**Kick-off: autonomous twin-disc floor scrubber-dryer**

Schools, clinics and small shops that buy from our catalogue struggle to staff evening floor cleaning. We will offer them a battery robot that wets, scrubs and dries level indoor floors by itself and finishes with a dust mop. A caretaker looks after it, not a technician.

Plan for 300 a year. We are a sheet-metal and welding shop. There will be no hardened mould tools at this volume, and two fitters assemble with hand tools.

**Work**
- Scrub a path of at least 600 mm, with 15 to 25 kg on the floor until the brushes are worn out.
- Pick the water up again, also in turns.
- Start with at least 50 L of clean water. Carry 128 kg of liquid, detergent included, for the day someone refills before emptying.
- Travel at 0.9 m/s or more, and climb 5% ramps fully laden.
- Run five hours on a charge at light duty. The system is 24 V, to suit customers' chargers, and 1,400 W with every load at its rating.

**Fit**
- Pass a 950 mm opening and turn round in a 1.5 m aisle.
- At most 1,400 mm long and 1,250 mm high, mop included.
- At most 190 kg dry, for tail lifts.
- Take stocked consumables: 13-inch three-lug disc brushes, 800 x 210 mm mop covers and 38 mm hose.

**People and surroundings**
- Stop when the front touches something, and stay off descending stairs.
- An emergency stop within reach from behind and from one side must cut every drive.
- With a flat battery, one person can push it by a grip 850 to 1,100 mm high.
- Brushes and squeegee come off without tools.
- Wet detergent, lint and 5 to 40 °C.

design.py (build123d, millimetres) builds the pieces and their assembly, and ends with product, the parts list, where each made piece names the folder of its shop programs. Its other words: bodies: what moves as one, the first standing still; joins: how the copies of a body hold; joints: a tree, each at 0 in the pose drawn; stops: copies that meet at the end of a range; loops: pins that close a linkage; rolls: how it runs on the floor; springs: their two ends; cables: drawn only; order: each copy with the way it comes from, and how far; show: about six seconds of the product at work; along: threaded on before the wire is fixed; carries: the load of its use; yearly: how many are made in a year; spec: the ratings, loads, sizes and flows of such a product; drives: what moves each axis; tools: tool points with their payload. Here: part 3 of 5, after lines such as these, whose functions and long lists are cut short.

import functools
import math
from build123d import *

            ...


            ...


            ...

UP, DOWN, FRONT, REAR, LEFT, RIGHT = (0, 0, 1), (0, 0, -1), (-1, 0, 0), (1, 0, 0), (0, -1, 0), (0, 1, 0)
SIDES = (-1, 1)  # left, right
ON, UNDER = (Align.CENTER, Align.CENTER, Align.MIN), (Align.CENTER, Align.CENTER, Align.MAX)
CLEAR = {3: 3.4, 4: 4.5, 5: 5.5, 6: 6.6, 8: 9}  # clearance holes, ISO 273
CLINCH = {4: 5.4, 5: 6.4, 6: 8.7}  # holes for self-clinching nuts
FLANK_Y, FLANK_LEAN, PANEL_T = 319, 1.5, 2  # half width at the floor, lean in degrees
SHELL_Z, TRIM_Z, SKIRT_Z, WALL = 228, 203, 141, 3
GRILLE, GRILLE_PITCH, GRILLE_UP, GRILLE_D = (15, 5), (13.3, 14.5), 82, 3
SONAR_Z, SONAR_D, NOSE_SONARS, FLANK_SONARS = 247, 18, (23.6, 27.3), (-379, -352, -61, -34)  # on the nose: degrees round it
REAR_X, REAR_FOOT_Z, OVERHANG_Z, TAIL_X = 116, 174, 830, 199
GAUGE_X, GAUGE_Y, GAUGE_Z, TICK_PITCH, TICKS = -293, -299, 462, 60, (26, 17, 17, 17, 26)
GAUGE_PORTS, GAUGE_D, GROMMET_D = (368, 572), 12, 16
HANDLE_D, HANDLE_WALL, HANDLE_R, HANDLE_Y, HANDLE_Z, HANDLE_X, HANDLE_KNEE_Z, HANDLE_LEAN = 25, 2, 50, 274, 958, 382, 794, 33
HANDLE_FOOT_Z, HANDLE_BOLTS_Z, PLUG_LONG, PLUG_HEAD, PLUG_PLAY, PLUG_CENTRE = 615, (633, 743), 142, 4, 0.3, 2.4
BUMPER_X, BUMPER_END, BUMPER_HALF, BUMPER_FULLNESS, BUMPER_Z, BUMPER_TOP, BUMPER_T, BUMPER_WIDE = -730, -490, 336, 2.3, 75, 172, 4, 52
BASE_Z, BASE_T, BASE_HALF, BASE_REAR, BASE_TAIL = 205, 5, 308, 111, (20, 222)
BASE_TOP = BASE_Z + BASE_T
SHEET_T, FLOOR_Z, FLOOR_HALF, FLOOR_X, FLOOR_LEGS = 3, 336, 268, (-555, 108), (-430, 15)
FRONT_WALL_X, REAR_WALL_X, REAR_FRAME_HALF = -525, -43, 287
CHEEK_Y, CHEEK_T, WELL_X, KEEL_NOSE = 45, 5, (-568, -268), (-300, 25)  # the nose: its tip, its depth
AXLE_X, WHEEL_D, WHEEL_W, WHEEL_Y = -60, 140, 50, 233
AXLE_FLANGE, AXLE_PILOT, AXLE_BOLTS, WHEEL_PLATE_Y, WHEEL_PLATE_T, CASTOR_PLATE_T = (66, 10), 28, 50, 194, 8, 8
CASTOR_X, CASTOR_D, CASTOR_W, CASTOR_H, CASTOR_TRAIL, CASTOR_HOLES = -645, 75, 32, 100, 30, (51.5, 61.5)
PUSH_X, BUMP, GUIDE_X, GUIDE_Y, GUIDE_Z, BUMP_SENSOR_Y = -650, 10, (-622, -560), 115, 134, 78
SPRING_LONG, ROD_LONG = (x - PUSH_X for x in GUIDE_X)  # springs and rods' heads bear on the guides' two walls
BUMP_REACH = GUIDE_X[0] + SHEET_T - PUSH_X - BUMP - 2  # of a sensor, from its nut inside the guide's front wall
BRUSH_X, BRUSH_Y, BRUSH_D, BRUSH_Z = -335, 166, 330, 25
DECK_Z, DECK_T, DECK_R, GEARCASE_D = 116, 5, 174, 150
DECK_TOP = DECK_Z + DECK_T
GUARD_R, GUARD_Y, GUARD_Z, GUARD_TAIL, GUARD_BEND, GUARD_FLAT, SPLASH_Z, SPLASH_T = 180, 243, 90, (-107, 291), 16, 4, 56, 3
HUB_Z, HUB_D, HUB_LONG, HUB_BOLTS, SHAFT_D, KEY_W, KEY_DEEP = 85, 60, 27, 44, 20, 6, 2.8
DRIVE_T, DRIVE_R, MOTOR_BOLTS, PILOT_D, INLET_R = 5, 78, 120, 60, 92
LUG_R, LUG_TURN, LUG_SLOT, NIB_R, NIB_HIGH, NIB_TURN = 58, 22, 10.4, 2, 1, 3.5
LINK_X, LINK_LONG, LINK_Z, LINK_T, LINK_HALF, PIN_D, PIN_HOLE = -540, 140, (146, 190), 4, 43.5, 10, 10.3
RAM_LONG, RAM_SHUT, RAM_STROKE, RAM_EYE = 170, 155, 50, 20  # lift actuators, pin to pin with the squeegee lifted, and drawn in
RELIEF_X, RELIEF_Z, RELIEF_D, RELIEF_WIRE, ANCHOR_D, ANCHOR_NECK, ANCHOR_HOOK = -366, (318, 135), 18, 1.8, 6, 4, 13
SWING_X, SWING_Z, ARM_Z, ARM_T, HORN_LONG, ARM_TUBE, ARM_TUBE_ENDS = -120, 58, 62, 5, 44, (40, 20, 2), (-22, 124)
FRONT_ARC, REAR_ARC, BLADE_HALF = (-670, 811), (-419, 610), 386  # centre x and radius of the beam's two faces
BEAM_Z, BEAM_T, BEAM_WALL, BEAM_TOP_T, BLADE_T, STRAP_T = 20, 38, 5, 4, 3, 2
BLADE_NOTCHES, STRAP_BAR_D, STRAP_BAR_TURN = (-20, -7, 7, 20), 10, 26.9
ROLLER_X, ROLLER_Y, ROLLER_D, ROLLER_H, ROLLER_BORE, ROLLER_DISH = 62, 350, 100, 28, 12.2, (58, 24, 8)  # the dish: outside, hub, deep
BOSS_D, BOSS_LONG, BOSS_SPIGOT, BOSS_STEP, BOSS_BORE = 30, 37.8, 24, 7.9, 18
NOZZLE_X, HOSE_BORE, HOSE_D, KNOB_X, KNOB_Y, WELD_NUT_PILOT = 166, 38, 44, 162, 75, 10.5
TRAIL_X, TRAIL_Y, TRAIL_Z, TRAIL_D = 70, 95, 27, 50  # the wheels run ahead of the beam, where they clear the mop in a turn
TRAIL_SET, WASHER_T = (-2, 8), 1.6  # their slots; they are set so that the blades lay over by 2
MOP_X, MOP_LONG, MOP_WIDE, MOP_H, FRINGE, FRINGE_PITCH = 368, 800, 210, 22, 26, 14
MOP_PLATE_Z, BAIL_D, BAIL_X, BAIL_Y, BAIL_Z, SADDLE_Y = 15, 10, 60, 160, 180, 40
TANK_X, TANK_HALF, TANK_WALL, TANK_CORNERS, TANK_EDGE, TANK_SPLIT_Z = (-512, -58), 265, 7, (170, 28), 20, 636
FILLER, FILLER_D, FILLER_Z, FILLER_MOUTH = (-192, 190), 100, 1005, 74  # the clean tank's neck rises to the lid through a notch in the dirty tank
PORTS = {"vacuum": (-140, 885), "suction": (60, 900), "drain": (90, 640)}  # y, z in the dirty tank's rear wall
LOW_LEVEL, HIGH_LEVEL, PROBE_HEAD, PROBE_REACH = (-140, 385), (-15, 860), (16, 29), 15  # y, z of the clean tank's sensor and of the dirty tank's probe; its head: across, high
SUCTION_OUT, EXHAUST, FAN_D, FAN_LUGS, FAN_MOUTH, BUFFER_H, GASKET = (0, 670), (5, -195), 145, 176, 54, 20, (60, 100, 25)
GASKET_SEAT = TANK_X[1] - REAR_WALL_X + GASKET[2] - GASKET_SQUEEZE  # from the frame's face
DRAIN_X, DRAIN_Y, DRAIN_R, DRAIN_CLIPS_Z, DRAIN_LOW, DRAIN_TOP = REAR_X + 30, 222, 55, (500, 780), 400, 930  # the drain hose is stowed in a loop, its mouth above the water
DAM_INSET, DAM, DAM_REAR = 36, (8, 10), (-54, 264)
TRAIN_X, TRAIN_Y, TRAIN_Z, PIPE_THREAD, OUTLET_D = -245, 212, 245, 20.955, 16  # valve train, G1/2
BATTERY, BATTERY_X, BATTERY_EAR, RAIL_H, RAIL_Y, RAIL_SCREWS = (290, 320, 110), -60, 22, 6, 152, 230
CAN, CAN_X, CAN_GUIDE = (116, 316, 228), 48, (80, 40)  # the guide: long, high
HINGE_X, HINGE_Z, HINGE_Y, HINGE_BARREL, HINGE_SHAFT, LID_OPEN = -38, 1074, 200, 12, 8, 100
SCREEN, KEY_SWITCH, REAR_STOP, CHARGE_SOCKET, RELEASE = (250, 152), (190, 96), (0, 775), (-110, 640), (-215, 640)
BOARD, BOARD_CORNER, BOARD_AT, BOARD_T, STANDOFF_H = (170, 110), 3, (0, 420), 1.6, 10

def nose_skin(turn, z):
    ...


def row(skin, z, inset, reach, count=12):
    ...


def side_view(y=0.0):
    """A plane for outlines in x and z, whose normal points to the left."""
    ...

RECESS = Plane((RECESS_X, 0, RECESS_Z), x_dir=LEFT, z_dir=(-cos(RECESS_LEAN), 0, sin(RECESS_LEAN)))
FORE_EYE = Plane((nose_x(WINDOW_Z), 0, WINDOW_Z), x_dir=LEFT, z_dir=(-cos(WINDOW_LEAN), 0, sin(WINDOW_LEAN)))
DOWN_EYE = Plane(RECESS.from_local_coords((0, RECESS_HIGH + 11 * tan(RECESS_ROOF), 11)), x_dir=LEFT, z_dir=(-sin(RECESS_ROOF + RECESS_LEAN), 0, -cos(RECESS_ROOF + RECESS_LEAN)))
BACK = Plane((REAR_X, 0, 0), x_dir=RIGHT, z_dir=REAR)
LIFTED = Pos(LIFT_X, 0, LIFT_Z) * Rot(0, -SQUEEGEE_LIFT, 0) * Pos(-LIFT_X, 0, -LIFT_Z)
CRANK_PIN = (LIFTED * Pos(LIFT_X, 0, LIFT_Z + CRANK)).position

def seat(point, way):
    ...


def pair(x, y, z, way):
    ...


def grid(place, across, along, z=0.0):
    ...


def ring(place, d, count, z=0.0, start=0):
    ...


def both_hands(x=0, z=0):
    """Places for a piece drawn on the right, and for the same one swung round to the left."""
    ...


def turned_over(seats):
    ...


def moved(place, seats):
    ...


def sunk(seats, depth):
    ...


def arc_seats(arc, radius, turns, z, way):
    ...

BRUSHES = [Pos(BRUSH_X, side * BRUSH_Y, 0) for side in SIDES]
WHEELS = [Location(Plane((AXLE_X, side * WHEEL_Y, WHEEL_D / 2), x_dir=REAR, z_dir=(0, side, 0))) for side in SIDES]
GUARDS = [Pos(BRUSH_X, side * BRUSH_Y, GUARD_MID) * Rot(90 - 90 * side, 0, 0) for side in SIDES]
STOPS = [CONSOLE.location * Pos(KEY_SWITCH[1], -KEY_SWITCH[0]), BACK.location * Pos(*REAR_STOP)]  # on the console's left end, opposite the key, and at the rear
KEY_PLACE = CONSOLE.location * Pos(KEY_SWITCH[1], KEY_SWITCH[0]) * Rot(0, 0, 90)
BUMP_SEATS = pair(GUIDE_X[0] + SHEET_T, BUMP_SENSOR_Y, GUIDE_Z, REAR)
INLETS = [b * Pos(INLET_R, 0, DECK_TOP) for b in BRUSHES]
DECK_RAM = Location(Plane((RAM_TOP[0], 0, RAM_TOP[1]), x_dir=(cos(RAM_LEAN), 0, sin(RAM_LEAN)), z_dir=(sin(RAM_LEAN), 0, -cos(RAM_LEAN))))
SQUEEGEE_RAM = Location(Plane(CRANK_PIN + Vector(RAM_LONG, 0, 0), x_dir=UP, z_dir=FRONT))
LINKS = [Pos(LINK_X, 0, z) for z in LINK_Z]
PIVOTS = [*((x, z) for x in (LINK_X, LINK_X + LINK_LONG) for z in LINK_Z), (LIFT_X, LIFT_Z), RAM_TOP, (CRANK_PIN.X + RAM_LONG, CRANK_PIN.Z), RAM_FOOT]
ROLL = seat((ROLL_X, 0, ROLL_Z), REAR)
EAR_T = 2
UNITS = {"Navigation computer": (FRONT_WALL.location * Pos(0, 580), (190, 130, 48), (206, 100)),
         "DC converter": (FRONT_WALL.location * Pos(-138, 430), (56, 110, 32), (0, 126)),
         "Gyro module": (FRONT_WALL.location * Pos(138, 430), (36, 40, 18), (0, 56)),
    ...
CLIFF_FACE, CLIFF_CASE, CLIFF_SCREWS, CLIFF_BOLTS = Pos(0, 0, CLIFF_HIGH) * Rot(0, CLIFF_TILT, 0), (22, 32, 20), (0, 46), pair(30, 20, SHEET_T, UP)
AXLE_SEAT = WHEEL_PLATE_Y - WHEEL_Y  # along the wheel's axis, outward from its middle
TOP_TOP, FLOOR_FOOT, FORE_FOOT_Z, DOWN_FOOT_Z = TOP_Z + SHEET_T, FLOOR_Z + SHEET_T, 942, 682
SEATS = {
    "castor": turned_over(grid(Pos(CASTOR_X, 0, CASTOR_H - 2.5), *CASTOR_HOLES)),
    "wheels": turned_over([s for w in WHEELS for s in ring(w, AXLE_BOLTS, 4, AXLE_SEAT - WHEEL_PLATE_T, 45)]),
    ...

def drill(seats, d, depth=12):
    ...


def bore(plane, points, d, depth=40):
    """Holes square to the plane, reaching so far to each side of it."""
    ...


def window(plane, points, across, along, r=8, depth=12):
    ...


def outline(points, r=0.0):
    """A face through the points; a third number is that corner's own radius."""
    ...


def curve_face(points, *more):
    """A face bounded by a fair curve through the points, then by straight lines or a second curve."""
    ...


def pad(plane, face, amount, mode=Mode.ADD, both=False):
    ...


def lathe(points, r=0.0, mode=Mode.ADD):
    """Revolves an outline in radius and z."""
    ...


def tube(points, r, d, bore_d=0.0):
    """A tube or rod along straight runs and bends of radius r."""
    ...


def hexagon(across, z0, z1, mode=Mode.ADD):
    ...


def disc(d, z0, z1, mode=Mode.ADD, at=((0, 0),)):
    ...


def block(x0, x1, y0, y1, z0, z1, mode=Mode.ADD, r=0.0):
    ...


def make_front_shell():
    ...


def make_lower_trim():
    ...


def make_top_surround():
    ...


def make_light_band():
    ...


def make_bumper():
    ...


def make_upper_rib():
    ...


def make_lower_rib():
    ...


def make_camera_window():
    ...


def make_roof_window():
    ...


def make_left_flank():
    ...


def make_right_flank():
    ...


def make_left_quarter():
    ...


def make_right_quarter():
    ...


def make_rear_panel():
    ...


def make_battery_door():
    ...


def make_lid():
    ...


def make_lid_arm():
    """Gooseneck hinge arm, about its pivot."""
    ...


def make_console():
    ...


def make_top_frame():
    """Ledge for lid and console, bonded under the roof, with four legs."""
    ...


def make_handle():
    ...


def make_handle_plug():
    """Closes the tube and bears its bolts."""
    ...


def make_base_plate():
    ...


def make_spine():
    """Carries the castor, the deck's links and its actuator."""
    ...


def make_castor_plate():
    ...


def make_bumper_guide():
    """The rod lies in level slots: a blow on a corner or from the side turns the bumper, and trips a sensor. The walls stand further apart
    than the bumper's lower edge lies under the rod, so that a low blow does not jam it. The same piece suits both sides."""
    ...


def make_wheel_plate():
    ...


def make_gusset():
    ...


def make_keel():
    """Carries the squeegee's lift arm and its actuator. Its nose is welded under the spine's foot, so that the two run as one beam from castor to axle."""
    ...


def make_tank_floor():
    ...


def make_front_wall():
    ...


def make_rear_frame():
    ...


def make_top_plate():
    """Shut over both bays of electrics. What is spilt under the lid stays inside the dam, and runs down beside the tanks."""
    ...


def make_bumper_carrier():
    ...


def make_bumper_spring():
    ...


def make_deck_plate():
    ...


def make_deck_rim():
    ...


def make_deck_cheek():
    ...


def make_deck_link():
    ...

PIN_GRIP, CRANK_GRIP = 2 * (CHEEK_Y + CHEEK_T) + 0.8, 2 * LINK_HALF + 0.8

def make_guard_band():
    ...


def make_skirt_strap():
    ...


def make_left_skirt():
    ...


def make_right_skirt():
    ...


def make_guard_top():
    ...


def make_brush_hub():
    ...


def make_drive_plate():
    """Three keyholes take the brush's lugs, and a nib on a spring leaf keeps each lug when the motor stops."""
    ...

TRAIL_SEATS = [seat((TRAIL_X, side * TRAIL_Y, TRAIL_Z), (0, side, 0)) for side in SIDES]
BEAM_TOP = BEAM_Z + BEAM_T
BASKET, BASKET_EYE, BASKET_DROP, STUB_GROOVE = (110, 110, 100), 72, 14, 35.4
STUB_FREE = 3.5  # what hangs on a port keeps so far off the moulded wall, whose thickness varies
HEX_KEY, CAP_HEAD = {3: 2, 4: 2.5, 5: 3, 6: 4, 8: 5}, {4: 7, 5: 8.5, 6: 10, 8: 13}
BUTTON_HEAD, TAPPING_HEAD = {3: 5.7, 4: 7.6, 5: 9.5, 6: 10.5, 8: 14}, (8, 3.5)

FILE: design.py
LOCK_NUTS = {5: (8, 4.7, 6.2), 8: (13, 6.8, 9.2)}  # across flats, hexagon's height, whole height
THIN_NUTS, CLINCH_NUTS = {6: (10, 3), 12: (18, 6)}, {4: (7.9, 2), 5: (8.7, 2), 6: (11, 4)}  # across, high


@functools.cache
def screw(standard, d, long):
    """ISO 4762, ISO 7380, ISO 10642 or a pan-head tapping screw, with its head's seat at z = 0."""
    r = d / 2
    if standard == "ISO4762":
        head = [(r, 0), (CAP_HEAD[d] / 2, 0), (CAP_HEAD[d] / 2, 0.9 * d), (CAP_HEAD[d] / 2 - 0.1 * d, d), (0, d)]
    elif standard == "ISO7380":
        head = [(r, 0), (BUTTON_HEAD[d] / 2, 0), (BUTTON_HEAD[d] / 2, 0.3 * d, 0.2 * d), (0.42 * d, 0.55 * d), (0, 0.55 * d)]
    elif standard == "ISO10642":
        head = [(r, -0.62 * d), (1.12 * d, 0), (0, 0)]
    else:
        head = [(r, 0), (TAPPING_HEAD[0] / 2, 0), (TAPPING_HEAD[0] / 2, TAPPING_HEAD[1], 2), (0, TAPPING_HEAD[1])]
    with BuildPart() as part:
        lathe([(0, -long), (0.38 * d, -long), (r, 0.12 * d - long), *head])
        hexagon(HEX_KEY[round(d)] + (standard == "ISO4762"), head[-1][1] - 0.4 * d, head[-1][1], Mode.SUBTRACT)
    return part.part


def shoulder_screw(d, long, thread, thread_long):
    """ISO 7379, with its shoulder's end at z = 0."""
    head, high = {8: (13, 5.5), 10: (16, 7), 16: (24, 10)}[d]
    with BuildPart() as part:
        lathe([(0, -thread_long), (thread / 2 - 0.7, -thread_long), (thread / 2, 0.7 - thread_long), (thread / 2, 0), (d / 2 - 0.02, 0), (d / 2 - 0.02, long), (head / 2, long), (head / 2, long + high - 0.6), (head / 2 - 0.6, long + high), (0, long + high)])
        hexagon(d / 2, long + 0.4 * high, long + high, Mode.SUBTRACT)
    return part.part


def lock_nut(d):
    across, high, whole = LOCK_NUTS[d]
    with BuildPart() as nut:
        hexagon(across, 0, high)
        lathe([(0, high), (0.47 * across, high), (0.47 * across, whole, 0.1 * d), (0, whole)])
        disc(d, 0, whole, Mode.SUBTRACT)
    return nut.part


def thin_nut(d):
    across, high = THIN_NUTS[d]
    with BuildPart() as nut:
        hexagon(across, 0, high)
        disc(d, 0, high, Mode.SUBTRACT)
    return nut.part


def make_jack_screw():
    """ISO 4026 M6x10, with its top at z = 0."""
    with BuildPart() as jack:
        lathe([(0, -10), (2.4, -10), (3, -9.4), (3, 0), (0, 0)])
        hexagon(3, -3.9, 0, Mode.SUBTRACT)
    return jack.part


def make_thumb_screw():
    """DIN 464 M5x8."""
    with BuildPart() as thumb:
        lathe([(0, -8), (1.9, -8), (2.5, -7.4), (2.5, 0), (5, 0), (5, 7.5), (10, 7.5, 0.5), (10, 11.5, 0.5), (0, 11.5)])
    return thumb.part


def spring_anchor(z):
    """An M6 stud whose groove, at z, takes a spring's hook; its head keeps the hook there."""
    r, neck = ANCHOR_D / 2, ANCHOR_NECK / 2
    with BuildPart() as anchor:
        lathe([(0, -5), (r - 0.6, -5), (r, -4.4), (r, z - 1.2), (neck, z - 1.2), (neck, z + 1.2), (r + 1, z + 1.2), (r + 1, z + 3), (0, z + 3)])
        hexagon(10, 0, 3)
    return anchor.part


def make_weld_nut():
    """DIN 929 M8, with its pilot in the sheet under z = 0."""
    with BuildPart() as nut:
        hexagon(14, 0, 6.5)
        disc(WELD_NUT_PILOT, -0.9, 0)
        disc(8, -0.9, 6.5, Mode.SUBTRACT)
    return nut.part


def washer(bore_d, d, t):
    with BuildPart() as part:
        disc(d, 0, t)
        disc(bore_d, 0, t, Mode.SUBTRACT)
    return part.part


def clinch_nut(d):
    shank, (body, high) = CLINCH[d], CLINCH_NUTS[d]
    with BuildPart() as nut:
        lathe([(d / 2, -0.9), (shank / 2, -0.9), (shank / 2, 0), (body / 2, 0), (body / 2, high), (d / 2, high)])
    return nut.part


def make_e_clip():
    with BuildPart() as clip:
        disc(16, 0, 1)
        disc(8, 0, 1, Mode.SUBTRACT)
        pad(Plane.XY, outline([(0, -3.3), (3, -3.3), (9, -5), (9, 5), (3, 3.3), (0, 3.3)]), 1, Mode.SUBTRACT)
    return clip.part


def flanged_bush(bore_d, long):
    r = bore_d / 2
    with BuildPart() as bush:
        lathe([(r, 1), (r + 4, 1), (r + 4, 0), (r + 1, 0), (r + 1, 1.8 - long), (r + 0.5, 1 - long), (r, 1 - long)])
    return bush.part


def make_star_knob():
    with BuildPart() as knob:
        with BuildSketch(Plane.XY.offset(13)) as star:
            Circle(20)
            with PolarLocations(22.4, 7):
                Circle(6, mode=Mode.SUBTRACT)
            fillet(star.vertices(), 2.4)
        extrude(amount=13)
        disc(14, 0, 13)
        disc(8, -16, 0)
    return knob.part


def make_standoff():
    with BuildPart() as standoff:
        hexagon(5.5, 0, STANDOFF_H)
        disc(3, -6, 0)
        disc(3, STANDOFF_H - 6, STANDOFF_H, Mode.SUBTRACT)
    return standoff.part


def make_rubber_buffer():
    with BuildPart() as buffer:
        disc(20, 0, BUFFER_H)
        disc(6, 0, 6, Mode.SUBTRACT)
        disc(6, BUFFER_H - 6, BUFFER_H, Mode.SUBTRACT)
    return buffer.part


def edging(size, t):
    """A U-section strip round a window in a plate whose top is z = 0."""
    across, along, r = size
    with BuildPart() as strip:
        for lap, z0, z1, mode in ((3, 0, 1.2, Mode.ADD), (0, -t, 0, Mode.ADD), (3, -t - 1.2, -t, Mode.ADD), (-1.5, -t - 1.2, 1.2, Mode.SUBTRACT)):
            block(-across / 2 - lap, across / 2 + lap, -along / 2 - lap, along / 2 + lap, z0, z1, mode, r + lap)
    return strip.part


def make_lead_grommet():
    with BuildPart() as grommet:
        lathe([(3.5, 1.5), (7, 1.5), (7, 0), (5, 0), (5, -SHEET_T), (7, -SHEET_T), (7, -SHEET_T - 1.5), (3.5, -SHEET_T - 1.5)])
    return grommet.part


def make_dam():
    """A strip of sponge rubber, stuck on the top plate round the lid's well.."""
    (wide, high), (x, y) = DAM, DAM_REAR
    with BuildPart() as dam:
        for inset, mode in ((0, Mode.ADD), (wide, Mode.SUBTRACT)):
            pad(Plane.XY.offset(TOP_TOP), curve_face(row(nose_skin, TOP_TOP, DAM_INSET + inset, 80), (x - inset, y - inset), (x - inset, inset - y)), high, mode)
    return dam.part


def make_hinge_barrel():
    """The fixed half of a friction hinge, with its flange on z = 0.."""
    r, b = HINGE_BARREL / 2 + 0.02, HINGE_SHAFT / 2 + 0.03
    with BuildPart() as barrel:
        lathe([(b, -SHEET_T), (r - 0.4, -SHEET_T), (r, 0.4 - SHEET_T), (r, 0), (9, 0), (9, 18, 1), (0, 18), (0, 16.1), (5.99, 16.1), (5.99, 2.9), (b, 2.9)])
    return barrel.part


def make_hinge_shaft():
    r, end = HINGE_SHAFT / 2 + 0.02, -SHEET_T - 6
    with BuildPart() as shaft:
        lathe([(0, end), (r - 0.5, end), (r, end + 0.5), (r, -SHEET_T - 0.2), (r - 0.04, -SHEET_T - 0.2), (r - 0.04, 3), (6, 3), (6, 16), (0, 16)])
    return shaft.part


def make_guard_pad():
    with BuildPart() as bump:
        lathe([(0, 0), (8, 0), (8, 2, 1), (0, 2)])
    return bump.part


# ---------------------------------------------------------------- bought running gear

AXLE_END, RIM_D, TYRE_EDGE, RELEASE_OFF = AXLE_SEAT - WHEEL_PLATE_T + 1, 128, 5, 9
AXLE_HOLES = turned_over(ring(Pos(), AXLE_BOLTS, 4, AXLE_SEAT, 45))


def make_wheel_stator():
    """The hub motor's flanged axle, stator, brake and encoder; its lead and the brake's release cable leave through the pilot."""
    pilot, r, back = AXLE_PILOT / 2, AXLE_FLANGE[0] / 2, AXLE_SEAT + AXLE_FLANGE[1]
    with BuildPart() as stator:
        lathe([(0, AXLE_END), (pilot - 0.8, AXLE_END), (pilot, AXLE_END + 0.8), (pilot, AXLE_SEAT), (r, AXLE_SEAT), (r, back), (12.5, back), (12.5, -18), (52, -18), (52, 16), (10, 16), (10, 21), (0, 21)])
        drill(AXLE_HOLES, 6, AXLE_FLANGE[1])
        disc(9, AXLE_END, -10, Mode.SUBTRACT)
        disc(5.5, AXLE_END, AXLE_SEAT, Mode.SUBTRACT, [(RELEASE_OFF, 0)])
    return stator.part


def make_wheel_rotor():
    half, r = WHEEL_W / 2, RIM_D / 2
    with BuildPart() as rotor:
        lathe([(12.55, -half - 2), (24, -half - 2), (27, -half), (r, -half), (r, half), (r - 12, half), (r - 16, half + 2), (0, half + 2), (0, 21.1), (10.05, 21.1), (10.05, 16.5), (52.5, 16.5), (52.5, -18.1), (12.55, -18.1)])
        with Locations(*ring(Pos(), RIM_D - 13, 8, half, 22.5)):  # screws of the end cover
            Cylinder(3.2, 1.6, align=ON)
    return rotor.part


def tread(rim_d, d, wide, edge):
    with BuildPart() as tyre:
        lathe([(rim_d / 2, -wide / 2), (d / 2, -wide / 2, edge), (d / 2, wide / 2, edge), (rim_d / 2, wide / 2)])
    return tyre.part


def make_tyre():
    return tread(RIM_D, WHEEL_D, WHEEL_W, TYRE_EDGE)


CASTOR_T, CASTOR_RIM, FORK_TOP, FORK_HALF = 2.5, 50, CASTOR_H - 12, CASTOR_W / 2 + 1.2
CASTOR_AXLE = Location(Plane((CASTOR_X - CASTOR_TRAIL, 0, CASTOR_D / 2), x_dir=REAR, z_dir=LEFT))


def make_castor_top():
    with BuildPart() as top:
        block(-33.5, 33.5, -38.5, 38.5, CASTOR_H - CASTOR_T, CASTOR_H, r=6)
        lathe([(0, FORK_TOP - 6), (8, FORK_TOP - 6), (8, FORK_TOP - 2.6), (5, FORK_TOP - 2.6), (5, FORK_TOP), (24, FORK_TOP), (24, FORK_TOP + 5), (19, CASTOR_H - CASTOR_T), (0, CASTOR_H - CASTOR_T)])
        drill(grid(Pos(), *CASTOR_HOLES, CASTOR_H), 8.2, 3)
    return top.part


def make_castor_fork():
    leg = outline([(18, FORK_TOP), (-24, FORK_TOP), (-CASTOR_TRAIL - 11, CASTOR_D / 2 - 11, 9), (-CASTOR_TRAIL + 11, CASTOR_D / 2 - 11, 9), (18, FORK_TOP - 20)])
    with BuildPart() as fork:
        disc(50, FORK_TOP - CASTOR_T, FORK_TOP)
        block(-24, 18, -FORK_HALF, FORK_HALF, FORK_TOP - CASTOR_T, FORK_TOP)
        for side in SIDES:
            pad(side_view(side * (FORK_HALF + CASTOR_T / 2)), leg, CASTOR_T / 2, both=True)
        with Locations(Pos(-CASTOR_X, 0) * CASTOR_AXLE):
            Cylinder(5.95, 2 * (FORK_HALF + CASTOR_T + 3))
        disc(10.1, FORK_TOP - 3, FORK_TOP, Mode.SUBTRACT)
    return fork.part


def make_castor_hub():
    half = CASTOR_W / 2
    with BuildPart() as hub:
        disc(CASTOR_RIM, -half, half)
        for z in (-half, 3):
            lathe([(11, z), (CASTOR_RIM / 2 - 3, z), (CASTOR_RIM / 2 - 3, z + half - 3), (11, z + half - 3)], mode=Mode.SUBTRACT)
        with PolarLocations(16.5, 8):
            Box(13, 2.5, CASTOR_W - 3)
        disc(20, -half - 1, half + 1)
        disc(12, -half - 1, half + 1, Mode.SUBTRACT)
    return hub.part


def make_castor_tread():
    return tread(CASTOR_RIM, CASTOR_D, CASTOR_W, 8)


TRAIL_W = 20


def make_trail_wheel():
    with BuildPart() as wheel:
        lathe([(4.05, 0.2), (9, 0.2), (9, 1.5), (TRAIL_D / 2, 1.5, 4), (TRAIL_D / 2, TRAIL_W - 1.5, 4), (9, TRAIL_W - 1.5), (9, TRAIL_W - 0.2), (4.05, TRAIL_W - 0.2)])
    return wheel.part


# ---------------------------------------------------------------- bought drives

GEARCASE_TOP, MOTOR_D, MOTOR_TOP, SHAFT_SHOULDER = 176, 105, 296, HUB_Z + HUB_LONG


def make_brush_motor():
    r, m = GEARCASE_D / 2, MOTOR_D / 2
    with BuildPart() as motor:
        lathe([(12.55, DECK_Z), (PILOT_D / 2 - 0.5, DECK_Z), (PILOT_D / 2, DECK_Z + 0.5), (PILOT_D / 2, DECK_TOP), (r, DECK_TOP), (r, DECK_TOP + 20), (r - 4, DECK_TOP + 22), (r - 4, GEARCASE_TOP - 14), (r, GEARCASE_TOP - 12), (r, GEARCASE_TOP, 3),
               (m, GEARCASE_TOP), (m, MOTOR_TOP, 8), (0, MOTOR_TOP), (0, DECK_Z + 36.1), (17.1, DECK_Z + 36.1), (17.1, DECK_Z + 23.9), (12.55, DECK_Z + 23.9)])
        drill(turned_over(ring(Pos(), MOTOR_BOLTS, 4, DECK_TOP, 45)), 8, 18)
    return motor.part


def make_brush_shaft():
    """The gearmotor's output shaft, with its key DIN 6885 A 6 x 6 x 20."""
    r = SHAFT_D / 2 - 0.01
    with BuildPart() as shaft:
        lathe([(4, HUB_Z + 0.5), (r - 0.8, HUB_Z + 0.5), (r, HUB_Z + 1.3), (r, SHAFT_SHOULDER), (12.5, SHAFT_SHOULDER), (12.5, DECK_Z + 24), (17, DECK_Z + 24), (17, DECK_Z + 36), (0, DECK_Z + 36), (0, HUB_Z + 19), (4, HUB_Z + 19)])
        with BuildSketch(Plane.YZ.offset(r - 3)):
            with Locations((0, HUB_Z + HUB_LONG / 2)):
                SlotOverall(20, KEY_W - 0.02, rotation=90)
        extrude(amount=5.5)
    return shaft.part


TUFT_D, TUFT_RINGS, BRUSH_PLATE_Z, BRUSH_PLATE_R = 8, ((BRUSH_D / 2 - 23, 19, 18, (-5, 0, 5)), (128, 13, 36, (0,)), (113, 7, 24, (0,))), 60, 150  # radius, flare, groups, tufts in a group


def make_brush():
    top = HUB_Z - DRIVE_T
    with BuildPart() as brush:
        lathe([(38, BRUSH_PLATE_Z), (BRUSH_PLATE_R, BRUSH_PLATE_Z), (BRUSH_PLATE_R, top - 6), (INLET_R + 20, top), (INLET_R + 8, top), (INLET_R + 14, top - 9), (INLET_R - 8, top - 9), (DRIVE_R, top), (38, top)])
        drill(turned_over(ring(Pos(), 2 * (INLET_R + 9), 12, BRUSH_PLATE_Z)), 10, top - 9 - BRUSH_PLATE_Z)  # the groove's lip holds the solution, which is flung out to these holes
        for radius, flare, count, turns in TUFT_RINGS:
            tuft = Solid.extrude(Face(Wire.make_circle(TUFT_D / 2, Plane((radius, 0, BRUSH_PLATE_Z)))), Vector(flare, 0, BRUSH_Z - BRUSH_PLATE_Z))
            add([Rot(0, 0, 360 * k / count + a) * tuft for k in range(count) for a in turns])
        with Locations(*ring(Pos(), 2 * LUG_R, 3, top)):
            Cylinder(5.1, DRIVE_T + 0.2, align=ON)
        with Locations(*ring(Pos(), 2 * LUG_R, 3, HUB_Z + 0.2)):
            Cone(8.3, 7, 4, align=ON)
    return brush.part


RAM_OFF, RAM_TUBE_END = 38, RAM_SHUT - 18


def make_actuator_case():
    """About its rear pin; the rod points along z."""
    with BuildPart() as case:
        with BuildSketch(Plane.XY.offset(14)):
            with Locations((-RAM_OFF / 2, 0)):
                SlotCenterToCenter(RAM_OFF, 44)
        extrude(amount=30)
        fillet(case.edges().group_by(Axis.Z)[0] + case.edges().group_by(Axis.Z)[-1], 2.5)
        pad(Plane.XZ, outline([(-10, 15), (-10, -10, 9.9), (10, -10, 9.9), (10, 15)]), RAM_EYE / 2, both=True)
        disc(33, 44, RAM_TUBE_END)
        disc(38, 44, 102, at=[(-RAM_OFF, 0)])
        disc(20.1, RAM_SHUT - 105, RAM_TUBE_END, Mode.SUBTRACT)
        bore(Plane.XZ, [(0, 0)], 10.1)
    return case.part


def make_actuator_rod():
    with BuildPart() as rod:
        lathe([(0, RAM_LONG - 105), (10, RAM_LONG - 105), (10, RAM_LONG + 10, 2), (0, RAM_LONG + 10)])
        bore(Plane.XZ, [(0, RAM_LONG)], 10.1)
    return rod.part


HORN = (EXHAUST[1] - PORTS["vacuum"][0], EXHAUST[0] - REAR_WALL_X, 96)  # across, from the frame, long
SILENCER_Z = PORTS["vacuum"][1] - HORN[2]


def make_vacuum_motor():
    """Tangential bypass blower, drawn on the frame's face.."""
    r, z, mouth = FAN_D / 2, BUFFER_H, FAN_MOUTH / 2
    with BuildPart() as blower:
        lathe([(mouth, GASKET_SEAT), (GASKET[1] / 2, GASKET_SEAT), (GASKET[1] / 2, GASKET_SEAT + 3), (mouth + 2, GASKET_SEAT + 3), (mouth + 2, z), (r, z, 5), (r, z + 58, 5), (46, z + 58), (46, z + 100), (50, z + 100), (50, z + 126, 6), (0, z + 126), (0, z + 120), (4.05, z + 120), (4.05, z + 104.1), (21, z + 104.1), (21, z + 63.9), (4.05, z + 63.9),
               (4.05, z + 50), (r - 3, z + 50), (r - 3, z + 8), (mouth, z + 8)])
        with BuildSketch(Plane.XY.offset(z)):
            with PolarLocations(FAN_LUGS / 2 - 7, 3, 30):
                SlotOverall(34, 20)
        extrude(amount=SHEET_T)
        drill(ring(Pos(), FAN_LUGS, 3, z + SHEET_T, 30), CLEAR[6], 4)
        horn = Plane((HORN[0], 0, HORN[1]), z_dir=(0, -1, 0))
        pad(horn, Face(Wire.make_circle(HOSE_BORE / 2)), HORN[2])
        pad(horn, Face(Wire.make_circle(HOSE_BORE / 2 - 2)), HORN[2], Mode.SUBTRACT)
        disc(FAN_D - 6, z + 8, z + 50, Mode.SUBTRACT)  # the horn ends at the fan chamber's wall
        with Locations(*ring(Pos(), 100, 12, z + 113)):  # cooling air
            Box(6, 8, 14, mode=Mode.SUBTRACT)
    return blower.part


def make_vacuum_rotor():
    """The blower's armature, shaft and impeller."""
    z = BUFFER_H
    with BuildPart() as rotor:
        lathe([(0, z + 36), (56, z + 36), (56, z + 38), (4, z + 38), (4, z + 64), (20, z + 64), (20, z + 104), (4, z + 104), (4, z + 119), (0, z + 119)])
        with Locations(*(s * Rot(0, 0, 40) for s in ring(Pos(), 74, 7, z + 22))):
            Box(36, 1, 14, align=ON)
    return rotor.part


def make_silencer():
    """Foam-lined, with its tail pipe."""
    r, end = HOSE_BORE / 2, BASE_Z + 2 - SILENCER_Z
    with BuildPart() as silencer:
        lathe([(r, 18), (r + 3, 18), (r + 3, -10), (33, -24), (33, -190), (20, -204), (20, end), (18, end), (18, 0), (r, 0)])
    return silencer.part


# ---------------------------------------------------------------- bought plumbing

BARB_LONG, BEAD, STUB_LONG, HOSE_START, HOSE_END = 36, 0.8, 26, TANK_X[1] + 5, REAR_X + 22

def spigot(d, flange_d, flange_t, inner):
    """Spin-welded to the tank's wall at z = 0; the hose's clip sits behind its bead."""
    r = d / 2
    with BuildPart() as part:
        lathe([(r - 3, -inner), (r - 0.6, -inner), (r - 0.05, 1 - inner), (r - 0.05, 0), (flange_d / 2, 0), (flange_d / 2, flange_t), (r, flange_t),
               (r, BARB_LONG - 7), (r + BEAD, BARB_LONG - 6), (r - 1, BARB_LONG), (r - 3, BARB_LONG)])
    return part.part


def make_tank_spigot():
    near, far = (-TANK_WALL - STUB_FREE - run for run in (-0.2, 1.2))
    with BuildPart() as part:
        add(spigot(HOSE_BORE, 52, 4, STUB_LONG))
        lathe([(STUB_GROOVE / 2, far), (20, far), (20, near), (STUB_GROOVE / 2, near)], mode=Mode.SUBTRACT)  # holds the basket
    return part.part


def make_inlet_gasket():
    """Stuck to the blower and squeezed by a third against the tank's wall, which it follows as the vacuum draws it in, and on which it may sit off centre; drawn as sold."""
    return washer(*GASKET)


def make_outlet_spigot():
    return spigot(OUTLET_D, 36, 3, TANK_WALL)


def make_riser_hose():
    y, z = PORTS["suction"]
    with BuildPart() as hose:
        tube([(HOSE_START, y, z), (40, y, z), (40, *SUCTION_OUT), (HOSE_END, *SUCTION_OUT)], 60, HOSE_D, HOSE_BORE)
    return hose.part


DRAIN_KNEE_Z = OVERHANG_Z - 8
DRAIN_PATH = [(HOSE_START, *PORTS["drain"]), (DRAIN_X + 4, *PORTS["drain"]), (DRAIN_X + 2 * DRAIN_R + 4, DRAIN_Y, PORTS["drain"][1]),
              *((x, DRAIN_Y, z) for x, z in ((DRAIN_X + 2 * DRAIN_R + 4, DRAIN_LOW), (DRAIN_X, DRAIN_LOW), (DRAIN_X, DRAIN_KNEE_Z), (DRAIN_X + (DRAIN_TOP - DRAIN_KNEE_Z) * tan(30), DRAIN_TOP)))]


def make_drain_hose():
    """Unclipped, it reaches the floor behind or beside the mop, and empties the tank from its sump."""
    with BuildPart() as hose:
        tube(DRAIN_PATH, DRAIN_R, HOSE_D, HOSE_BORE)
    return hose.part


def make_drain_plug():
    r = 1.02 * HOSE_BORE / 2
    with BuildPart() as plug:
        lathe([(0, -22), (r - 2, -22), (r, -18), (r, 0), (HOSE_D / 2 + 2, 0), (HOSE_D / 2 + 2, 8, 3), (0, 8)])
    return plug.part


def make_drain_clip():
    """On the panel at z = 0; the hose runs along y."""
    middle, throat = DRAIN_X - REAR_X, HOSE_D - 1.4
    with BuildPart() as clip:
        with BuildSketch(Plane.XZ):
            with Locations((0, middle)):
                Circle(HOSE_D / 2 + 3)
            add(outline([(-11, 0), (11, 0), (11, 10), (-11, 10)]))
            with Locations((0, middle)):
                Circle(HOSE_D / 2, mode=Mode.SUBTRACT)
            add(outline([(side * y, middle + z) for side in SIDES for y, z in ((throat / 2, 0), (throat / 2, 7), (throat / 2 + 6, 14), (throat / 2 + 6, 30))[::side]]), mode=Mode.SUBTRACT)
        extrude(amount=9, both=True)
        disc(CLEAR[5], 0, 4, Mode.SUBTRACT)
        disc(11, 4, 12, Mode.SUBTRACT)
    return clip.part


def make_outlet_hose():
    return washer(OUTLET_D, 22, FLOOR_Z - 4 - TRAIN_Z - 16)


def hose_clip(d):
    with BuildPart() as clip:
        disc(d + 1.6, 0, 9)
        block(d / 2, d / 2 + 9, -9, 9, 0, 9, r=2)
        disc(d, 0, 9, Mode.SUBTRACT)
    return clip.part


COUPLER_LONG = 26


def make_hose_coupler():
    """Pushed into a hose's mouth at z = 0."""
    r = HOSE_BORE / 2
    with BuildPart() as coupler:
        lathe([(r - 2, -20), (r - 1, -20), (r + BEAD, -17), (r, -16), (r, 0), (r + 4, 0), (r + 4, 3), (r, 3), (r, COUPLER_LONG), (r - 2, COUPLER_LONG)])
    return coupler.part


def make_filler_cap():
    r = 1.01 * FILLER_MOUTH / 2
    with BuildPart() as cap:
        lathe([(r - 4, -12), (r - 1.5, -12), (r, -9), (r, 0), (r + 7, 0), (r + 7, 4, 2), (8, 4), (11, 16, 2), (1.5, 16), (1.5, 0), (r - 4, 0)])  # its vent lets the water run out of the tank
    return cap.part


CAGE_OFF, CAGE_HALF, BALL_D = 91, 62, 56


def make_float_cage():
    """Clipped upright on its port. The air leaves through a seat above it, which the ball shuts 20 above the level at which the sensor stops the fan."""
    top, socket = CAGE_HALF, CAGE_OFF + TANK_WALL - STUB_LONG
    with BuildPart() as cage:
        lathe([(0, top), (34, top, 4), (34, -top, 4), (0, -top), (0, 3 - top), (31, 3 - top), (31, 30), (16, 30), (16, top - 3), (0, top - 3)])
        with PolarLocations(33, 10, 18):
            with Locations((0, 0, -14)):
                Box(10, 12, 76, mode=Mode.SUBTRACT)
        block(31.5, socket, -23, 23, -23, top, r=4)
        block(24, 36, -16, 16, 31, top)
        block(36, socket - 3, -20, 20, -20, top - 3, Mode.SUBTRACT)
        block(0, 40, -13, 13, 34, top - 3, Mode.SUBTRACT)
        pad(Plane.YZ.offset(socket - 1), Face(Wire.make_circle(HOSE_D / 2), [Wire.make_circle(HOSE_BORE / 2 - 0.05)]), CAGE_OFF - STUB_FREE - socket + 1)
        pad(Plane.YZ.offset(socket), Face(Wire.make_circle(HOSE_BORE / 2 - 2.5)), -4, Mode.SUBTRACT)
    return cage.part


def ball(d):
    with BuildPart() as part:
        Sphere(d / 2)
    return part.part


def make_level_gauge():
    """Sight tube with two stubs into the tank; about its middle."""
    half, r = 2 * TICK_PITCH + 5, GAUGE_D / 2
    with BuildPart() as gauge:
        lathe([(0, -half), (r, -half, 5), (r, half, 5), (0, half)])
        for z in GAUGE_PORTS:
            pad(Plane((0, 0, z - GAUGE_Z), z_dir=RIGHT), Face(Wire.make_circle(r - 0.5)), -GAUGE_Y - TANK_HALF + TANK_WALL + 4)
            pad(Plane((0, -GAUGE_Y - TANK_HALF - 6, z - GAUGE_Z), z_dir=RIGHT), Face(Wire.make_circle(r + 4)), 4)
            pad(Plane((0, 0, z - GAUGE_Z), z_dir=RIGHT), Face(Wire.make_circle(3)), 50, Mode.SUBTRACT)
        disc(GAUGE_D - 3, 4 - half, half - 4, Mode.SUBTRACT)
    return gauge.part


def make_gauge_grommet():
    r, b = GROMMET_D / 2 + 0.25, GAUGE_D / 2 - 0.75
    with BuildPart() as grommet:
        lathe([(b, 2), (r + 3, 2), (r + 3, 0), (r, 0), (r, -TANK_WALL), (b, -TANK_WALL)])
    return grommet.part


def pipe_body(long, male=True):
    """G1/2: a female end at z = 0, and a male one after the body."""
    hexagon(26, 0, 13)
    disc(24, 13, long)
    if male:
        disc(PIPE_THREAD, long, long + 10)
    disc(PIPE_THREAD, 0, 11, Mode.SUBTRACT)


def barb(plane, d, start, long):
    pad(plane.offset(start), Face(Wire.make_circle(d / 2)), long)
    pad(plane, Face(Wire.make_circle(d / 2 - 1.5)), start + long, Mode.SUBTRACT)


def make_outlet_elbow():
    with BuildPart() as elbow:
        block(-13, 15, -13, 13, -13, 20, r=3)
        disc(PIPE_THREAD, 20, 30)
        barb(Plane.YZ, OUTLET_D, 15, 26)
        disc(10, -5, 30, Mode.SUBTRACT)
    return elbow.part


def make_stop_cock():
    with BuildPart() as cock:
        pipe_body(38)
        pad(Plane.YZ.offset(-8), Pos(0, 24) * Face(Wire.make_circle(5)), -40)
        block(-56, -48, -4, 4, 11, 37, r=2)  # the handle is reached under the base plate
        disc(10, 0, 48, Mode.SUBTRACT)
    return cock.part


def make_strainer():
    with BuildPart() as strainer:
        pipe_body(60)
        pad(Plane.YZ.offset(14), Pos(0, 35) * Face(Wire.make_circle(21)), -80)
        pad(Plane.YZ.offset(8), Pos(0, 35) * Face(Wire.make_circle(18)), -71, Mode.SUBTRACT)
        disc(10, 0, 70, Mode.SUBTRACT)
    return strainer.part


def make_solenoid_valve():
    foot = BASE_TOP - TRAIN_Z
    with BuildPart() as valve:
        pipe_body(58)
        block(foot, 18, -17, 17, 14, 44)
        block(18, 54, -15, 15, 14, 44, r=4)  # coil
        block(foot, foot + EAR_T, -31, 31, 22, 36)
        bore(Plane.YZ.offset(foot), [(-25, 29), (25, 29)], CLEAR[4], 3)
        disc(10, 0, 68, Mode.SUBTRACT)
    return valve.part


MANIFOLD_BARBS, DOSING_BARB = (48, 66), 18  # the conditioner joins ahead of both outlets


def make_manifold():
    with BuildPart() as manifold:
        pipe_body(76, False)
        for z in MANIFOLD_BARBS:
            barb(Plane((0, 0, z), z_dir=FRONT), 9, 10, 24)
        barb(Plane((0, 0, DOSING_BARB), z_dir=REAR), 5, 10, 14)
        disc(10, 0, 72, Mode.SUBTRACT)
    return manifold.part


def make_deck_inlet():
    with BuildPart() as inlet:
        disc(12, -8, 0)
        block(-8, 8, -8, 8, 0, 22, r=2)
        barb(Plane.YZ.shift_origin((0, 0, 14)), 9, 8, 22)
        disc(6, -8, 17, Mode.SUBTRACT)
    return inlet.part


def make_conditioner_can():
    x, y, high = CAN[0] / 2, CAN[1] / 2, CAN[2]
    with BuildPart() as can:
        pad(Plane.YZ, outline([(-y, 0), (y, 0), (y, high), (-y, high)], 14), x, both=True)
        pad(Plane.YZ, outline([(2 - y, 2), (y - 2, 2), (y - 2, high - 2), (2 - y, high - 2)], 12), x - 2, Mode.SUBTRACT, both=True)
        disc(46, high, high + 14, at=[(-20, -70)])
        disc(5, high - 6, high + 14, Mode.SUBTRACT, [(-20, -70)])
    return can.part


def make_mop():
    """Microfibre cover with a looped fringe, tied over the plate."""
    half, run = MOP_WIDE / 2, MOP_LONG - MOP_WIDE
    edge = SlotCenterToCenter(run, 2 * half, rotation=90).wire()
    count = round(edge.length / FRINGE_PITCH)
    loop = extrude(Pos(FRINGE / 2 - 3, 0, 2) * (Ellipse(FRINGE / 2 + 3, 5) - Pos(2.5, 0) * Ellipse(FRINGE / 2 - 2, 2.8)), 2.5)
    places = [edge @ (k / count) for k in range(count)]
    with BuildPart() as mop:
        for z, inset in ((0, 0), (7, 0), (MOP_H, 24)):
            with BuildSketch(Plane.XY.offset(z)):
                SlotCenterToCenter(run, 2 * (half - inset), rotation=90)
        loft(ruled=True)
        with BuildSketch(Plane.XY.offset(MOP_PLATE_Z)):
            SlotOverall(MOP_LONG - 80, MOP_WIDE - 80, rotation=90)
        extrude(amount=4, mode=Mode.SUBTRACT)
        window(Plane.XY.offset(MOP_H), [(0, 0)], 60, 4 * SADDLE_Y + 30, depth=4)
        window(Plane.XY.offset(MOP_H), [(0, 0)], 2, run + 80, r=0.5, depth=4)
        add([Pos(p) * Rot(0, 0, math.degrees(math.atan2(p.Y - max(min(p.Y, run / 2), -run / 2), p.X))) * loop for p in places], clean=False)
    return mop.part


# ---------------------------------------------------------------- bought electrics

MEMBRANE_T = 0.3
BATTERY_PLUG = (BATTERY[0] / 2 - 22, BATTERY[1] / 2 - 50, 78)


def make_battery():
    (x, y), high = (v / 2 for v in BATTERY[:2]), BATTERY[2]
    with BuildPart() as battery:
        block(-x, x, -y, y, 0, high, r=8)
        block(x - 10, x + BATTERY_EAR, -y, y, 0, BASE_T, r=3)
        bore(Plane.XY, [(x + BATTERY_EAR / 2, side * RAIL_Y) for side in SIDES], CLEAR[6])
        window(Plane.YZ.offset(x), [(0, high - 35)], 110, 28, depth=22)  # grip
        block(BATTERY_PLUG[0] - 26, x, BATTERY_PLUG[1], y, 50, high, Mode.SUBTRACT)  # the plug is pulled through the door
        window(side_view(BATTERY_PLUG[1]), [BATTERY_PLUG[::2]], 36, 18, r=2, depth=12)  # polarised 120 A socket
    return battery.part


def cased(case, screws, fins=0, sockets=0):
    """A unit in its case on an eared back plate, with cooling fins on its face and sockets in its lower edge."""
    (x, y), deep = (v / 2 for v in case[:2]), case[2]
    ear_x, ear_y = max(x, screws[0] / 2 + 6), max(y, screws[1] / 2 + 6)
    block(-ear_x, ear_x, -ear_y, ear_y, 0, EAR_T, r=3)
    block(-x, x, -y, y, 0, deep, r=3)
    drill(grid(Pos(), *screws, EAR_T), CLEAR[4], 3)
    if fins:
        with Locations((0, 0, deep)):
            with GridLocations(case[0] / (fins + 1), 0, fins, 1):
                Box(case[0] / (fins + 1) - 3, case[1], 14, mode=Mode.SUBTRACT)
    if sockets:
        window(side_view(-y), [((k - (sockets - 1) / 2) * case[0] / (sockets + 1), deep / 2 - 2) for k in range(sockets)], 14, 10, r=1, depth=8)


def unit(name, fins=0, sockets=1):
    with BuildPart() as part:
        cased(*UNITS[name][1:], fins, sockets)
    return part.part


def make_lidar():
    with BuildPart() as lidar:  # hangs head down, and scans between bumper and body
        cased(*UNITS["Lidar"][1:])
        lathe([(0, 0), (26, 0), (26, -12), (22, BUMPER_TOP - BASE_TOP + 2, 4), (0, BUMPER_TOP - BASE_TOP + 2)])
    return lidar.part


def make_cliff_sensor():
    with BuildPart() as sensor:
        cased(CLIFF_CASE, CLIFF_SCREWS)
        disc(13, -SHEET_T - 2, 0)
    return sensor.part


def make_depth_camera():
    with BuildPart() as camera:
        with BuildSketch():
            SlotOverall(90, 25)
        extrude(amount=25)
        drill(grid(Pos(), 50, 0, 25) + [Pos(0, 0, 25)], 9, 1)  # lenses
        drill(turned_over(grid(Pos(), 45, 0)), 3, 4)
    return camera.part


def sonar(panel):
    r = SONAR_D / 2 - 0.1
    with BuildPart() as part:
        lathe([(0, 0), (r - 2.2, 0), (r - 2, -0.4), (r - 1.4, -0.4), (r - 1.2, 0), (r, 0), (r, -panel - 0.3), (r + 1.5, -panel - 0.3), (r + 1.5, -panel - 15), (0, -panel - 15)])
    return part.part


def proximity_sensor(reach):
    """M12 x 1, with its lock nut on z = 0."""
    with BuildPart() as sensor:
        disc(12, -reach, 14)
        hexagon(17, 0, 4)
    return sensor.part


def make_level_probe():
    """Pushed through a grommet in the dirty tank's wall at z = 0, and moves with that wall.."""
    r, (head, high), tip = GAUGE_D / 2 - 0.5, PROBE_HEAD, -TANK_WALL - PROBE_REACH
    with BuildPart() as probe:
        lathe([(0, tip), (r, tip, 3), (r, 2), (head / 2, 2), (head / 2, high, 1.5), (0, high)])
    return probe.part


def make_loudspeaker():
    with BuildPart() as speaker:
        block(-33, 33, -33, 33, 0, 3, r=8)
        lathe([(0, 3), (30, 3), (23, 19), (23, 33), (0, 33)])
        lathe([(0, 0), (28, 0), (8, 11), (0, 9)], mode=Mode.SUBTRACT)
    return speaker.part


def make_grille_membrane():
    with BuildPart() as membrane:  # keeps spray out of the grille
        block(-98, 98, -35, 35, 0, MEMBRANE_T, r=3)
    return membrane.part


def make_light_strip():
    with BuildPart() as strip:
        pad(Plane.XY.offset(TOP_TOP), curve_face(row(nose_skin, TOP_TOP, 13, 78), row(nose_skin, TOP_TOP, 18, 78)[::-1]), 10)
    return strip.part


def make_touch_screen():
    x, y = SCREEN[0] / 2, SCREEN[1] / 2
    with BuildPart() as screen:
        block(10.3 - x, x - 10.3, 6.3 - y, y - 6.3, -WALL, 0, r=3)
        block(-x, x, -y, y, -WALL - 26, -WALL, r=4)
        block(-x - 14, x + 14, 12 - y, y - 12, -WALL - EAR_T, -WALL, r=4)
        drill(grid(Pos(), SCREEN[0] + 16, SCREEN[1] - 40, -WALL), CLEAR[3], 3)
    return screen.part


def panel_head(high):
    """Collar and M22 barrel for a 22.3 mm panel hole, IEC 60947-5-1."""
    lathe([(0, -13), (11, -13), (11, 0), (14.8, 0), (14.8, high, 1.2), (0, high)])


def make_stop_collar():
    with BuildPart() as collar:
        panel_head(11)
    return collar.part


def make_stop_button():
    with BuildPart() as button:
        lathe([(0, 11), (9, 11), (9, 20), (15, 20, 1.5), (15, 38, 5), (0, 39)])
    return button.part


def make_key_switch():
    with BuildPart() as switch:
        panel_head(9)
        disc(19, 9, 11)
        pad(Plane.YZ, outline([(-4, 10), (4, 10), (4, 15), (11, 18, 3), (11, 32, 6), (-11, 32, 6), (-11, 18, 3), (-4, 15)]), 2, both=True)
    return switch.part


def make_charge_socket():
    """Its contacts are sleeves, sunk in the insulator."""
    with BuildPart() as socket:
        panel_head(8)
        disc(3.6, -10, 8, Mode.SUBTRACT, [(-5, -2), (5, -2)])
        disc(2.4, -10, 8, Mode.SUBTRACT, [(0, 6)])
    return socket.part


def make_socket_cap():
    with BuildPart() as cap:
        lathe([(14.5, 1), (17, 1), (17, 10.5, 2), (0, 10.5), (0, 8), (14.5, 8)])
    return cap.part


def make_release_knob():
    """A quarter turn past its detent lifts both wheels' brakes, without power, and opens the stop loop.."""
    with BuildPart() as knob:
        panel_head(8)
        disc(22, 8, 16)
        block(-6, 6, -45, 13, 16, 30, r=5)
    return knob.part


def contact_block(across, deep):
    """Ring nut and terminals behind a panel, whose back is z = 0."""
    with BuildPart() as part:
        disc(29, 0, 14)
        block(-across / 2, across / 2, -10, 10, 14, deep, r=2)
        disc(22, 0, 12, Mode.SUBTRACT)
    return part.part


# ---------------------------------------------------------------- where the pieces stand

def button(d, long): return "ISO7380", d, long
def cap(d, long): return "ISO4762", d, long


SCREWS = {  # standard, thread, length: the groups of seats that take it
    "Button screw M3x5": (button(3, 5), ("cameras", "board", "screen")),
    "Button screw M4x6 with nylon patch": (button(4, 6), ("front units", "rear units", "lidar", "cliff sensors", "water valve", "camera brackets")),
    "Button screw M4x8": (button(4, 8), ("console",)),
    "Button screw M5x8 with nylon patch": (button(5, 8), ("mop lugs", "tank floor", "front wall", "rear frame", "can guide", "top plate", "flank tops", "rear cover top", "rear cover foot", "top legs", "drain clips", "cliff brackets")),
    "Button screw M5x10 A2 with nylon patch": (button(5, 10), ("front strap", "rear strap")),
    "Button screw M5x16 A2": (button(5, 16), ("left skirt", "right skirt")),
    "Button screw M6x8 with nylon patch": (button(6, 8), ("buffers", "vacuum")),
    "Button screw M8x12 with nylon patch": (button(8, 12), ("castor",)),
    "Cap screw M4x20 A2 with nylon patch": (cap(4, 20), ("saddles",)),
    "Cap screw M5x8 A2 with nylon patch": (cap(5, 8), ("guard tops", "flank feet")),
    "Cap screw M6x16 A2 with nylon patch": (cap(6, 16), ("drive plates", "battery", "wheels")),
    "Cap screw M6x35 with nylon patch": (cap(6, 35), ("handle",)),
    "Cap screw M8x10 A2 with nylon patch": (cap(8, 10), ("roll stop",)),
    "Cap screw M8x20 A2 with nylon patch": (cap(8, 20), ("brush motors", "shaft ends")),
    "Countersunk screw M4x8 A2 with nylon patch": (("ISO10642", 4, 8), ("bumper",)),
    "Countersunk screw M5x12": (("ISO10642", 5, 12), ("battery rails",)),
    "Tapping screw 4.2x16": (("TAPPING", 4.2, 16), ("shell top", "shell foot")),
}
CLINCHED = {  # the M5 screws that go into clinch nuts, and what they clamp
    "door": 2 * PANEL_T, "drain clips": 4 + PANEL_T, "front wall": 2 * SHEET_T, "rear frame": 2 * SHEET_T, "can guide": PANEL_T + SHEET_T,
    "top plate": 2 * SHEET_T, "flank tops": PANEL_T + SHEET_T, "rear cover top": PANEL_T + SHEET_T, "top legs": 2 * SHEET_T}
SKIRT_NUTS = turned_over(sunk(SEATS["left skirt"] + SEATS["right skirt"], PANEL_T + SPLASH_T + SHEET_T + 0.06))
FLIPS = [Rot(90 - 90 * side, 0, 0) for side in SIDES]
PIN_SEATS = [side_view(-PIN_GRIP / 2).location * Pos(x, z) for x, z in PIVOTS]
CRANK_SEAT = side_view(-CRANK_GRIP / 2).location * Pos(CRANK_PIN.X, CRANK_PIN.Z)
BUSH_SEATS = [seat((x, side * LINK_HALF, z), (0, side, 0)) for x, z in PIVOTS[:5] for side in SIDES]
PUSH_SEATS = pair(PUSH_X, GUIDE_Y, GUIDE_Z, REAR)
SWING = LIFTED * Pos(SWING_X, 0, SWING_Z)
AXES = [SWING, LIFTED * ROLL]  # swing and roll have the same boss, bushes and pivot
SWING_BUSHES = [s for axis in AXES for s in (axis * Pos(0, 0, 1.1) * Rot(180, 0, 0), axis * Pos(0, 0, 1.1 + BOSS_LONG))]
TRAILS = sunk(moved(LIFTED, TRAIL_SEATS), -WASHER_T)
STRAP_BARS = [LIFTED * Pos(s.position) for s in arc_seats(FRONT_ARC, FRONT_ARC[1] - BLADE_T - STRAP_T - STRAP_BAR_D / 2, (-STRAP_BAR_TURN, STRAP_BAR_TURN), BEAM_Z, 1)]
POSTS = [LIFTED * Pos(ROLLER_X, side * ROLLER_Y, BEAM_TOP + BEAM_TOP_T) for side in SIDES]
LID_PIVOTS = [seat((HINGE_X, side * (HINGE_Y + SHEET_T), HINGE_Z), (0, side, 0)) for side in SIDES]
DRAIN_MOUTH = seat(DRAIN_PATH[-1], Vector(DRAIN_PATH[-1]) - Vector(DRAIN_PATH[-2]))
COUPLER = seat((HOSE_END, *SUCTION_OUT), REAR)
FLOAT_CAGE = Pos(TANK_X[1] - TANK_WALL - CAGE_OFF, *PORTS["vacuum"])
WIDE_CLIPS = [*(seat((REAR_WALL_X + 3, *PORTS[name]), REAR) for name in ("suction", "drain")), COUPLER * Pos(0, 0, -14), Pos(*EXHAUST, SILENCER_Z + 4),
              Location(Plane((TANK_X[1] - STUB_LONG + 2, *PORTS["vacuum"]), x_dir=RIGHT, z_dir=REAR))]
SOCKET_PLACE, RELEASE_PLACE = (BACK.location * Pos(*p) for p in (CHARGE_SOCKET, RELEASE))
GRILLE_BACK = RECESS.location * Pos(0, GRILLE_UP, -WALL) * Rot(180, 0, 0)
PANEL_BACKS = turned_over(sunk(STOPS[:1], WALL) + sunk(STOPS[1:], PANEL_T) + sunk([KEY_PLACE], WALL) + sunk([SOCKET_PLACE, RELEASE_PLACE], PANEL_T))
GAUGE_PLACE = Pos(GAUGE_X, GAUGE_Y, GAUGE_Z)


def copies(piece, places):
    return [place * piece for place in places]


def screws(name):
    size, groups = SCREWS[name]
    return copies(screw(*size), [s for group in groups for s in SEATS[group]])


def across(x, z, y):
    return [Pos(x, side * y, z) for side in SIDES]


def spacer_seats(x, z):
    return [seat((x, side * (RAM_EYE / 2 + 0.25), z), (0, side, 0)) for side in SIDES]


if __name__ == "__main__":
    cheek = CHEEK_Y + CHEEK_T / 2
    assembly = Compound(children=[
        Pos() * make_base_plate(),  # Base plate-1
        *copies(make_spine(), across(0, 0, cheek)),  # Spine
        *copies(make_keel(), across(0, 0, cheek)),  # Keel
        Pos() * make_castor_plate(),  # Castor plate-1
        *copies(make_bumper_guide(), both_hands(sum(GUIDE_X) / 2, GUIDE_Z)),  # Bumper guide
        *copies(make_wheel_plate(), across(AXLE_X, 0, WHEEL_PLATE_Y - WHEEL_PLATE_T / 2)),  # Wheel plate
        *copies(make_gusset(), both_hands(AXLE_X)),  # Gusset
        Pos() * make_tank_floor(),  # Tank floor-1
        Pos() * make_front_wall(),  # Front wall-1
        Pos() * make_rear_frame(),  # Rear frame-1
        Pos() * make_top_plate(),  # Top plate-1

        Pos() * make_front_shell(),  # Front shell-1
        Pos() * make_lower_trim(),  # Lower trim-1
        Pos() * make_upper_rib(),  # Upper rib-1
        Pos() * make_lower_rib(),  # Lower rib-1
        FORE_EYE.location * make_camera_window(),  # Camera window-1
        DOWN_EYE.location * make_roof_window(),  # Roof window-1
        Pos() * make_left_flank(),  # Left flank-1
        Pos() * make_right_flank(),  # Right flank-1
        Pos() * make_left_quarter(),  # Left quarter-1
        Pos() * make_right_quarter(),  # Right quarter-1
        Pos() * make_rear_panel(),  # Rear panel-1
        Pos() * make_battery_door(),  # Battery door-1
        Pos() * make_top_surround(),  # Top surround-1
        Pos() * make_light_band(),  # Light band-1
        Pos() * make_top_frame(),  # Top frame-1
        Pos() * make_console(),  # Console-1
        Pos() * make_lid(),  # Lid-1
        *copies(make_lid_arm(), [Pos(HINGE_X, side * (HINGE_Y - 3) + 2.5, HINGE_Z) * Rot(90, 0, 0) for side in SIDES]),  # Lid arm
        *copies(make_hinge_barrel(), LID_PIVOTS),  # Hinge barrel
        *copies(make_hinge_shaft(), LID_PIVOTS),  # Hinge shaft
        Pos() * make_handle(),  # Handle-1
        *copies(make_handle_plug(), across(REAR_X + HANDLE_D / 2, HANDLE_FOOT_Z, HANDLE_Y)),  # Handle plug

        *copies(make_wheel_stator(), WHEELS),  # Wheel stator
        *copies(make_wheel_rotor(), WHEELS),  # Wheel rotor
        *copies(make_tyre(), WHEELS),  # Tyre
        Pos(CASTOR_X, 0) * make_castor_top(),  # Castor top-1
        Pos(CASTOR_X, 0) * make_castor_fork(),  # Castor fork-1
        CASTOR_AXLE * make_castor_hub(),  # Castor hub-1
        CASTOR_AXLE * make_castor_tread(),  # Castor tread-1

        Pos() * make_bumper(),  # Bumper-1
        Pos() * make_bumper_carrier(),  # Bumper carrier-1
        *copies(shoulder_screw(10, ROD_LONG, 8, 13), PUSH_SEATS),  # Bumper rod
        *copies(make_bumper_spring(), PUSH_SEATS),  # Bumper spring
        *copies(proximity_sensor(BUMP_REACH), BUMP_SEATS),  # Bumper sensor

        Pos() * make_deck_plate(),  # Deck plate-1
        *copies(make_deck_rim(), [b * Pos(0, 0, DECK_Z - 11) * Rot(0, 0, 180 + 13 * side) for b, side in zip(BRUSHES, SIDES)]),  # Deck rim
        *copies(make_deck_cheek(), across(0, 0, cheek)),  # Deck cheek
        *copies(make_deck_link(), LINKS),  # Deck link
        *copies(make_guard_band(), GUARDS),  # Guard band
        *copies(make_guard_top(), [b * Pos(0, 0, DECK_TOP + SHEET_T / 2) * flip for b, flip in zip(BRUSHES, FLIPS)]),  # Guard top
        *copies(make_guard_pad(), [seat((BRUSH_X + GUARD_R * sin(6), side * (BRUSH_Y + GUARD_R * cos(6)), DECK_TOP - 8), (sin(6), side * cos(6), 0)) for side in SIDES]),  # Guard pad
        *copies(make_skirt_strap(), GUARDS),  # Skirt strap
        GUARDS[0] * make_left_skirt(),  # Left skirt-1
        GUARDS[1] * make_right_skirt(),  # Right skirt-1
        *copies(make_brush_motor(), BRUSHES),  # Brush motor
        *copies(make_brush_shaft(), BRUSHES),  # Brush shaft
        *copies(make_brush_hub(), sunk(BRUSHES, -HUB_Z)),  # Brush hub
        *copies(make_drive_plate(), [b * Pos(0, 0, HUB_Z - DRIVE_T / 2) * flip for b, flip in zip(BRUSHES, FLIPS)]),  # Drive plate
        *copies(make_brush(), BRUSHES),  # Brush
        *copies(make_deck_inlet(), INLETS),  # Deck inlet
        *copies(make_actuator_case(), [DECK_RAM, SQUEEGEE_RAM]),  # Actuator case
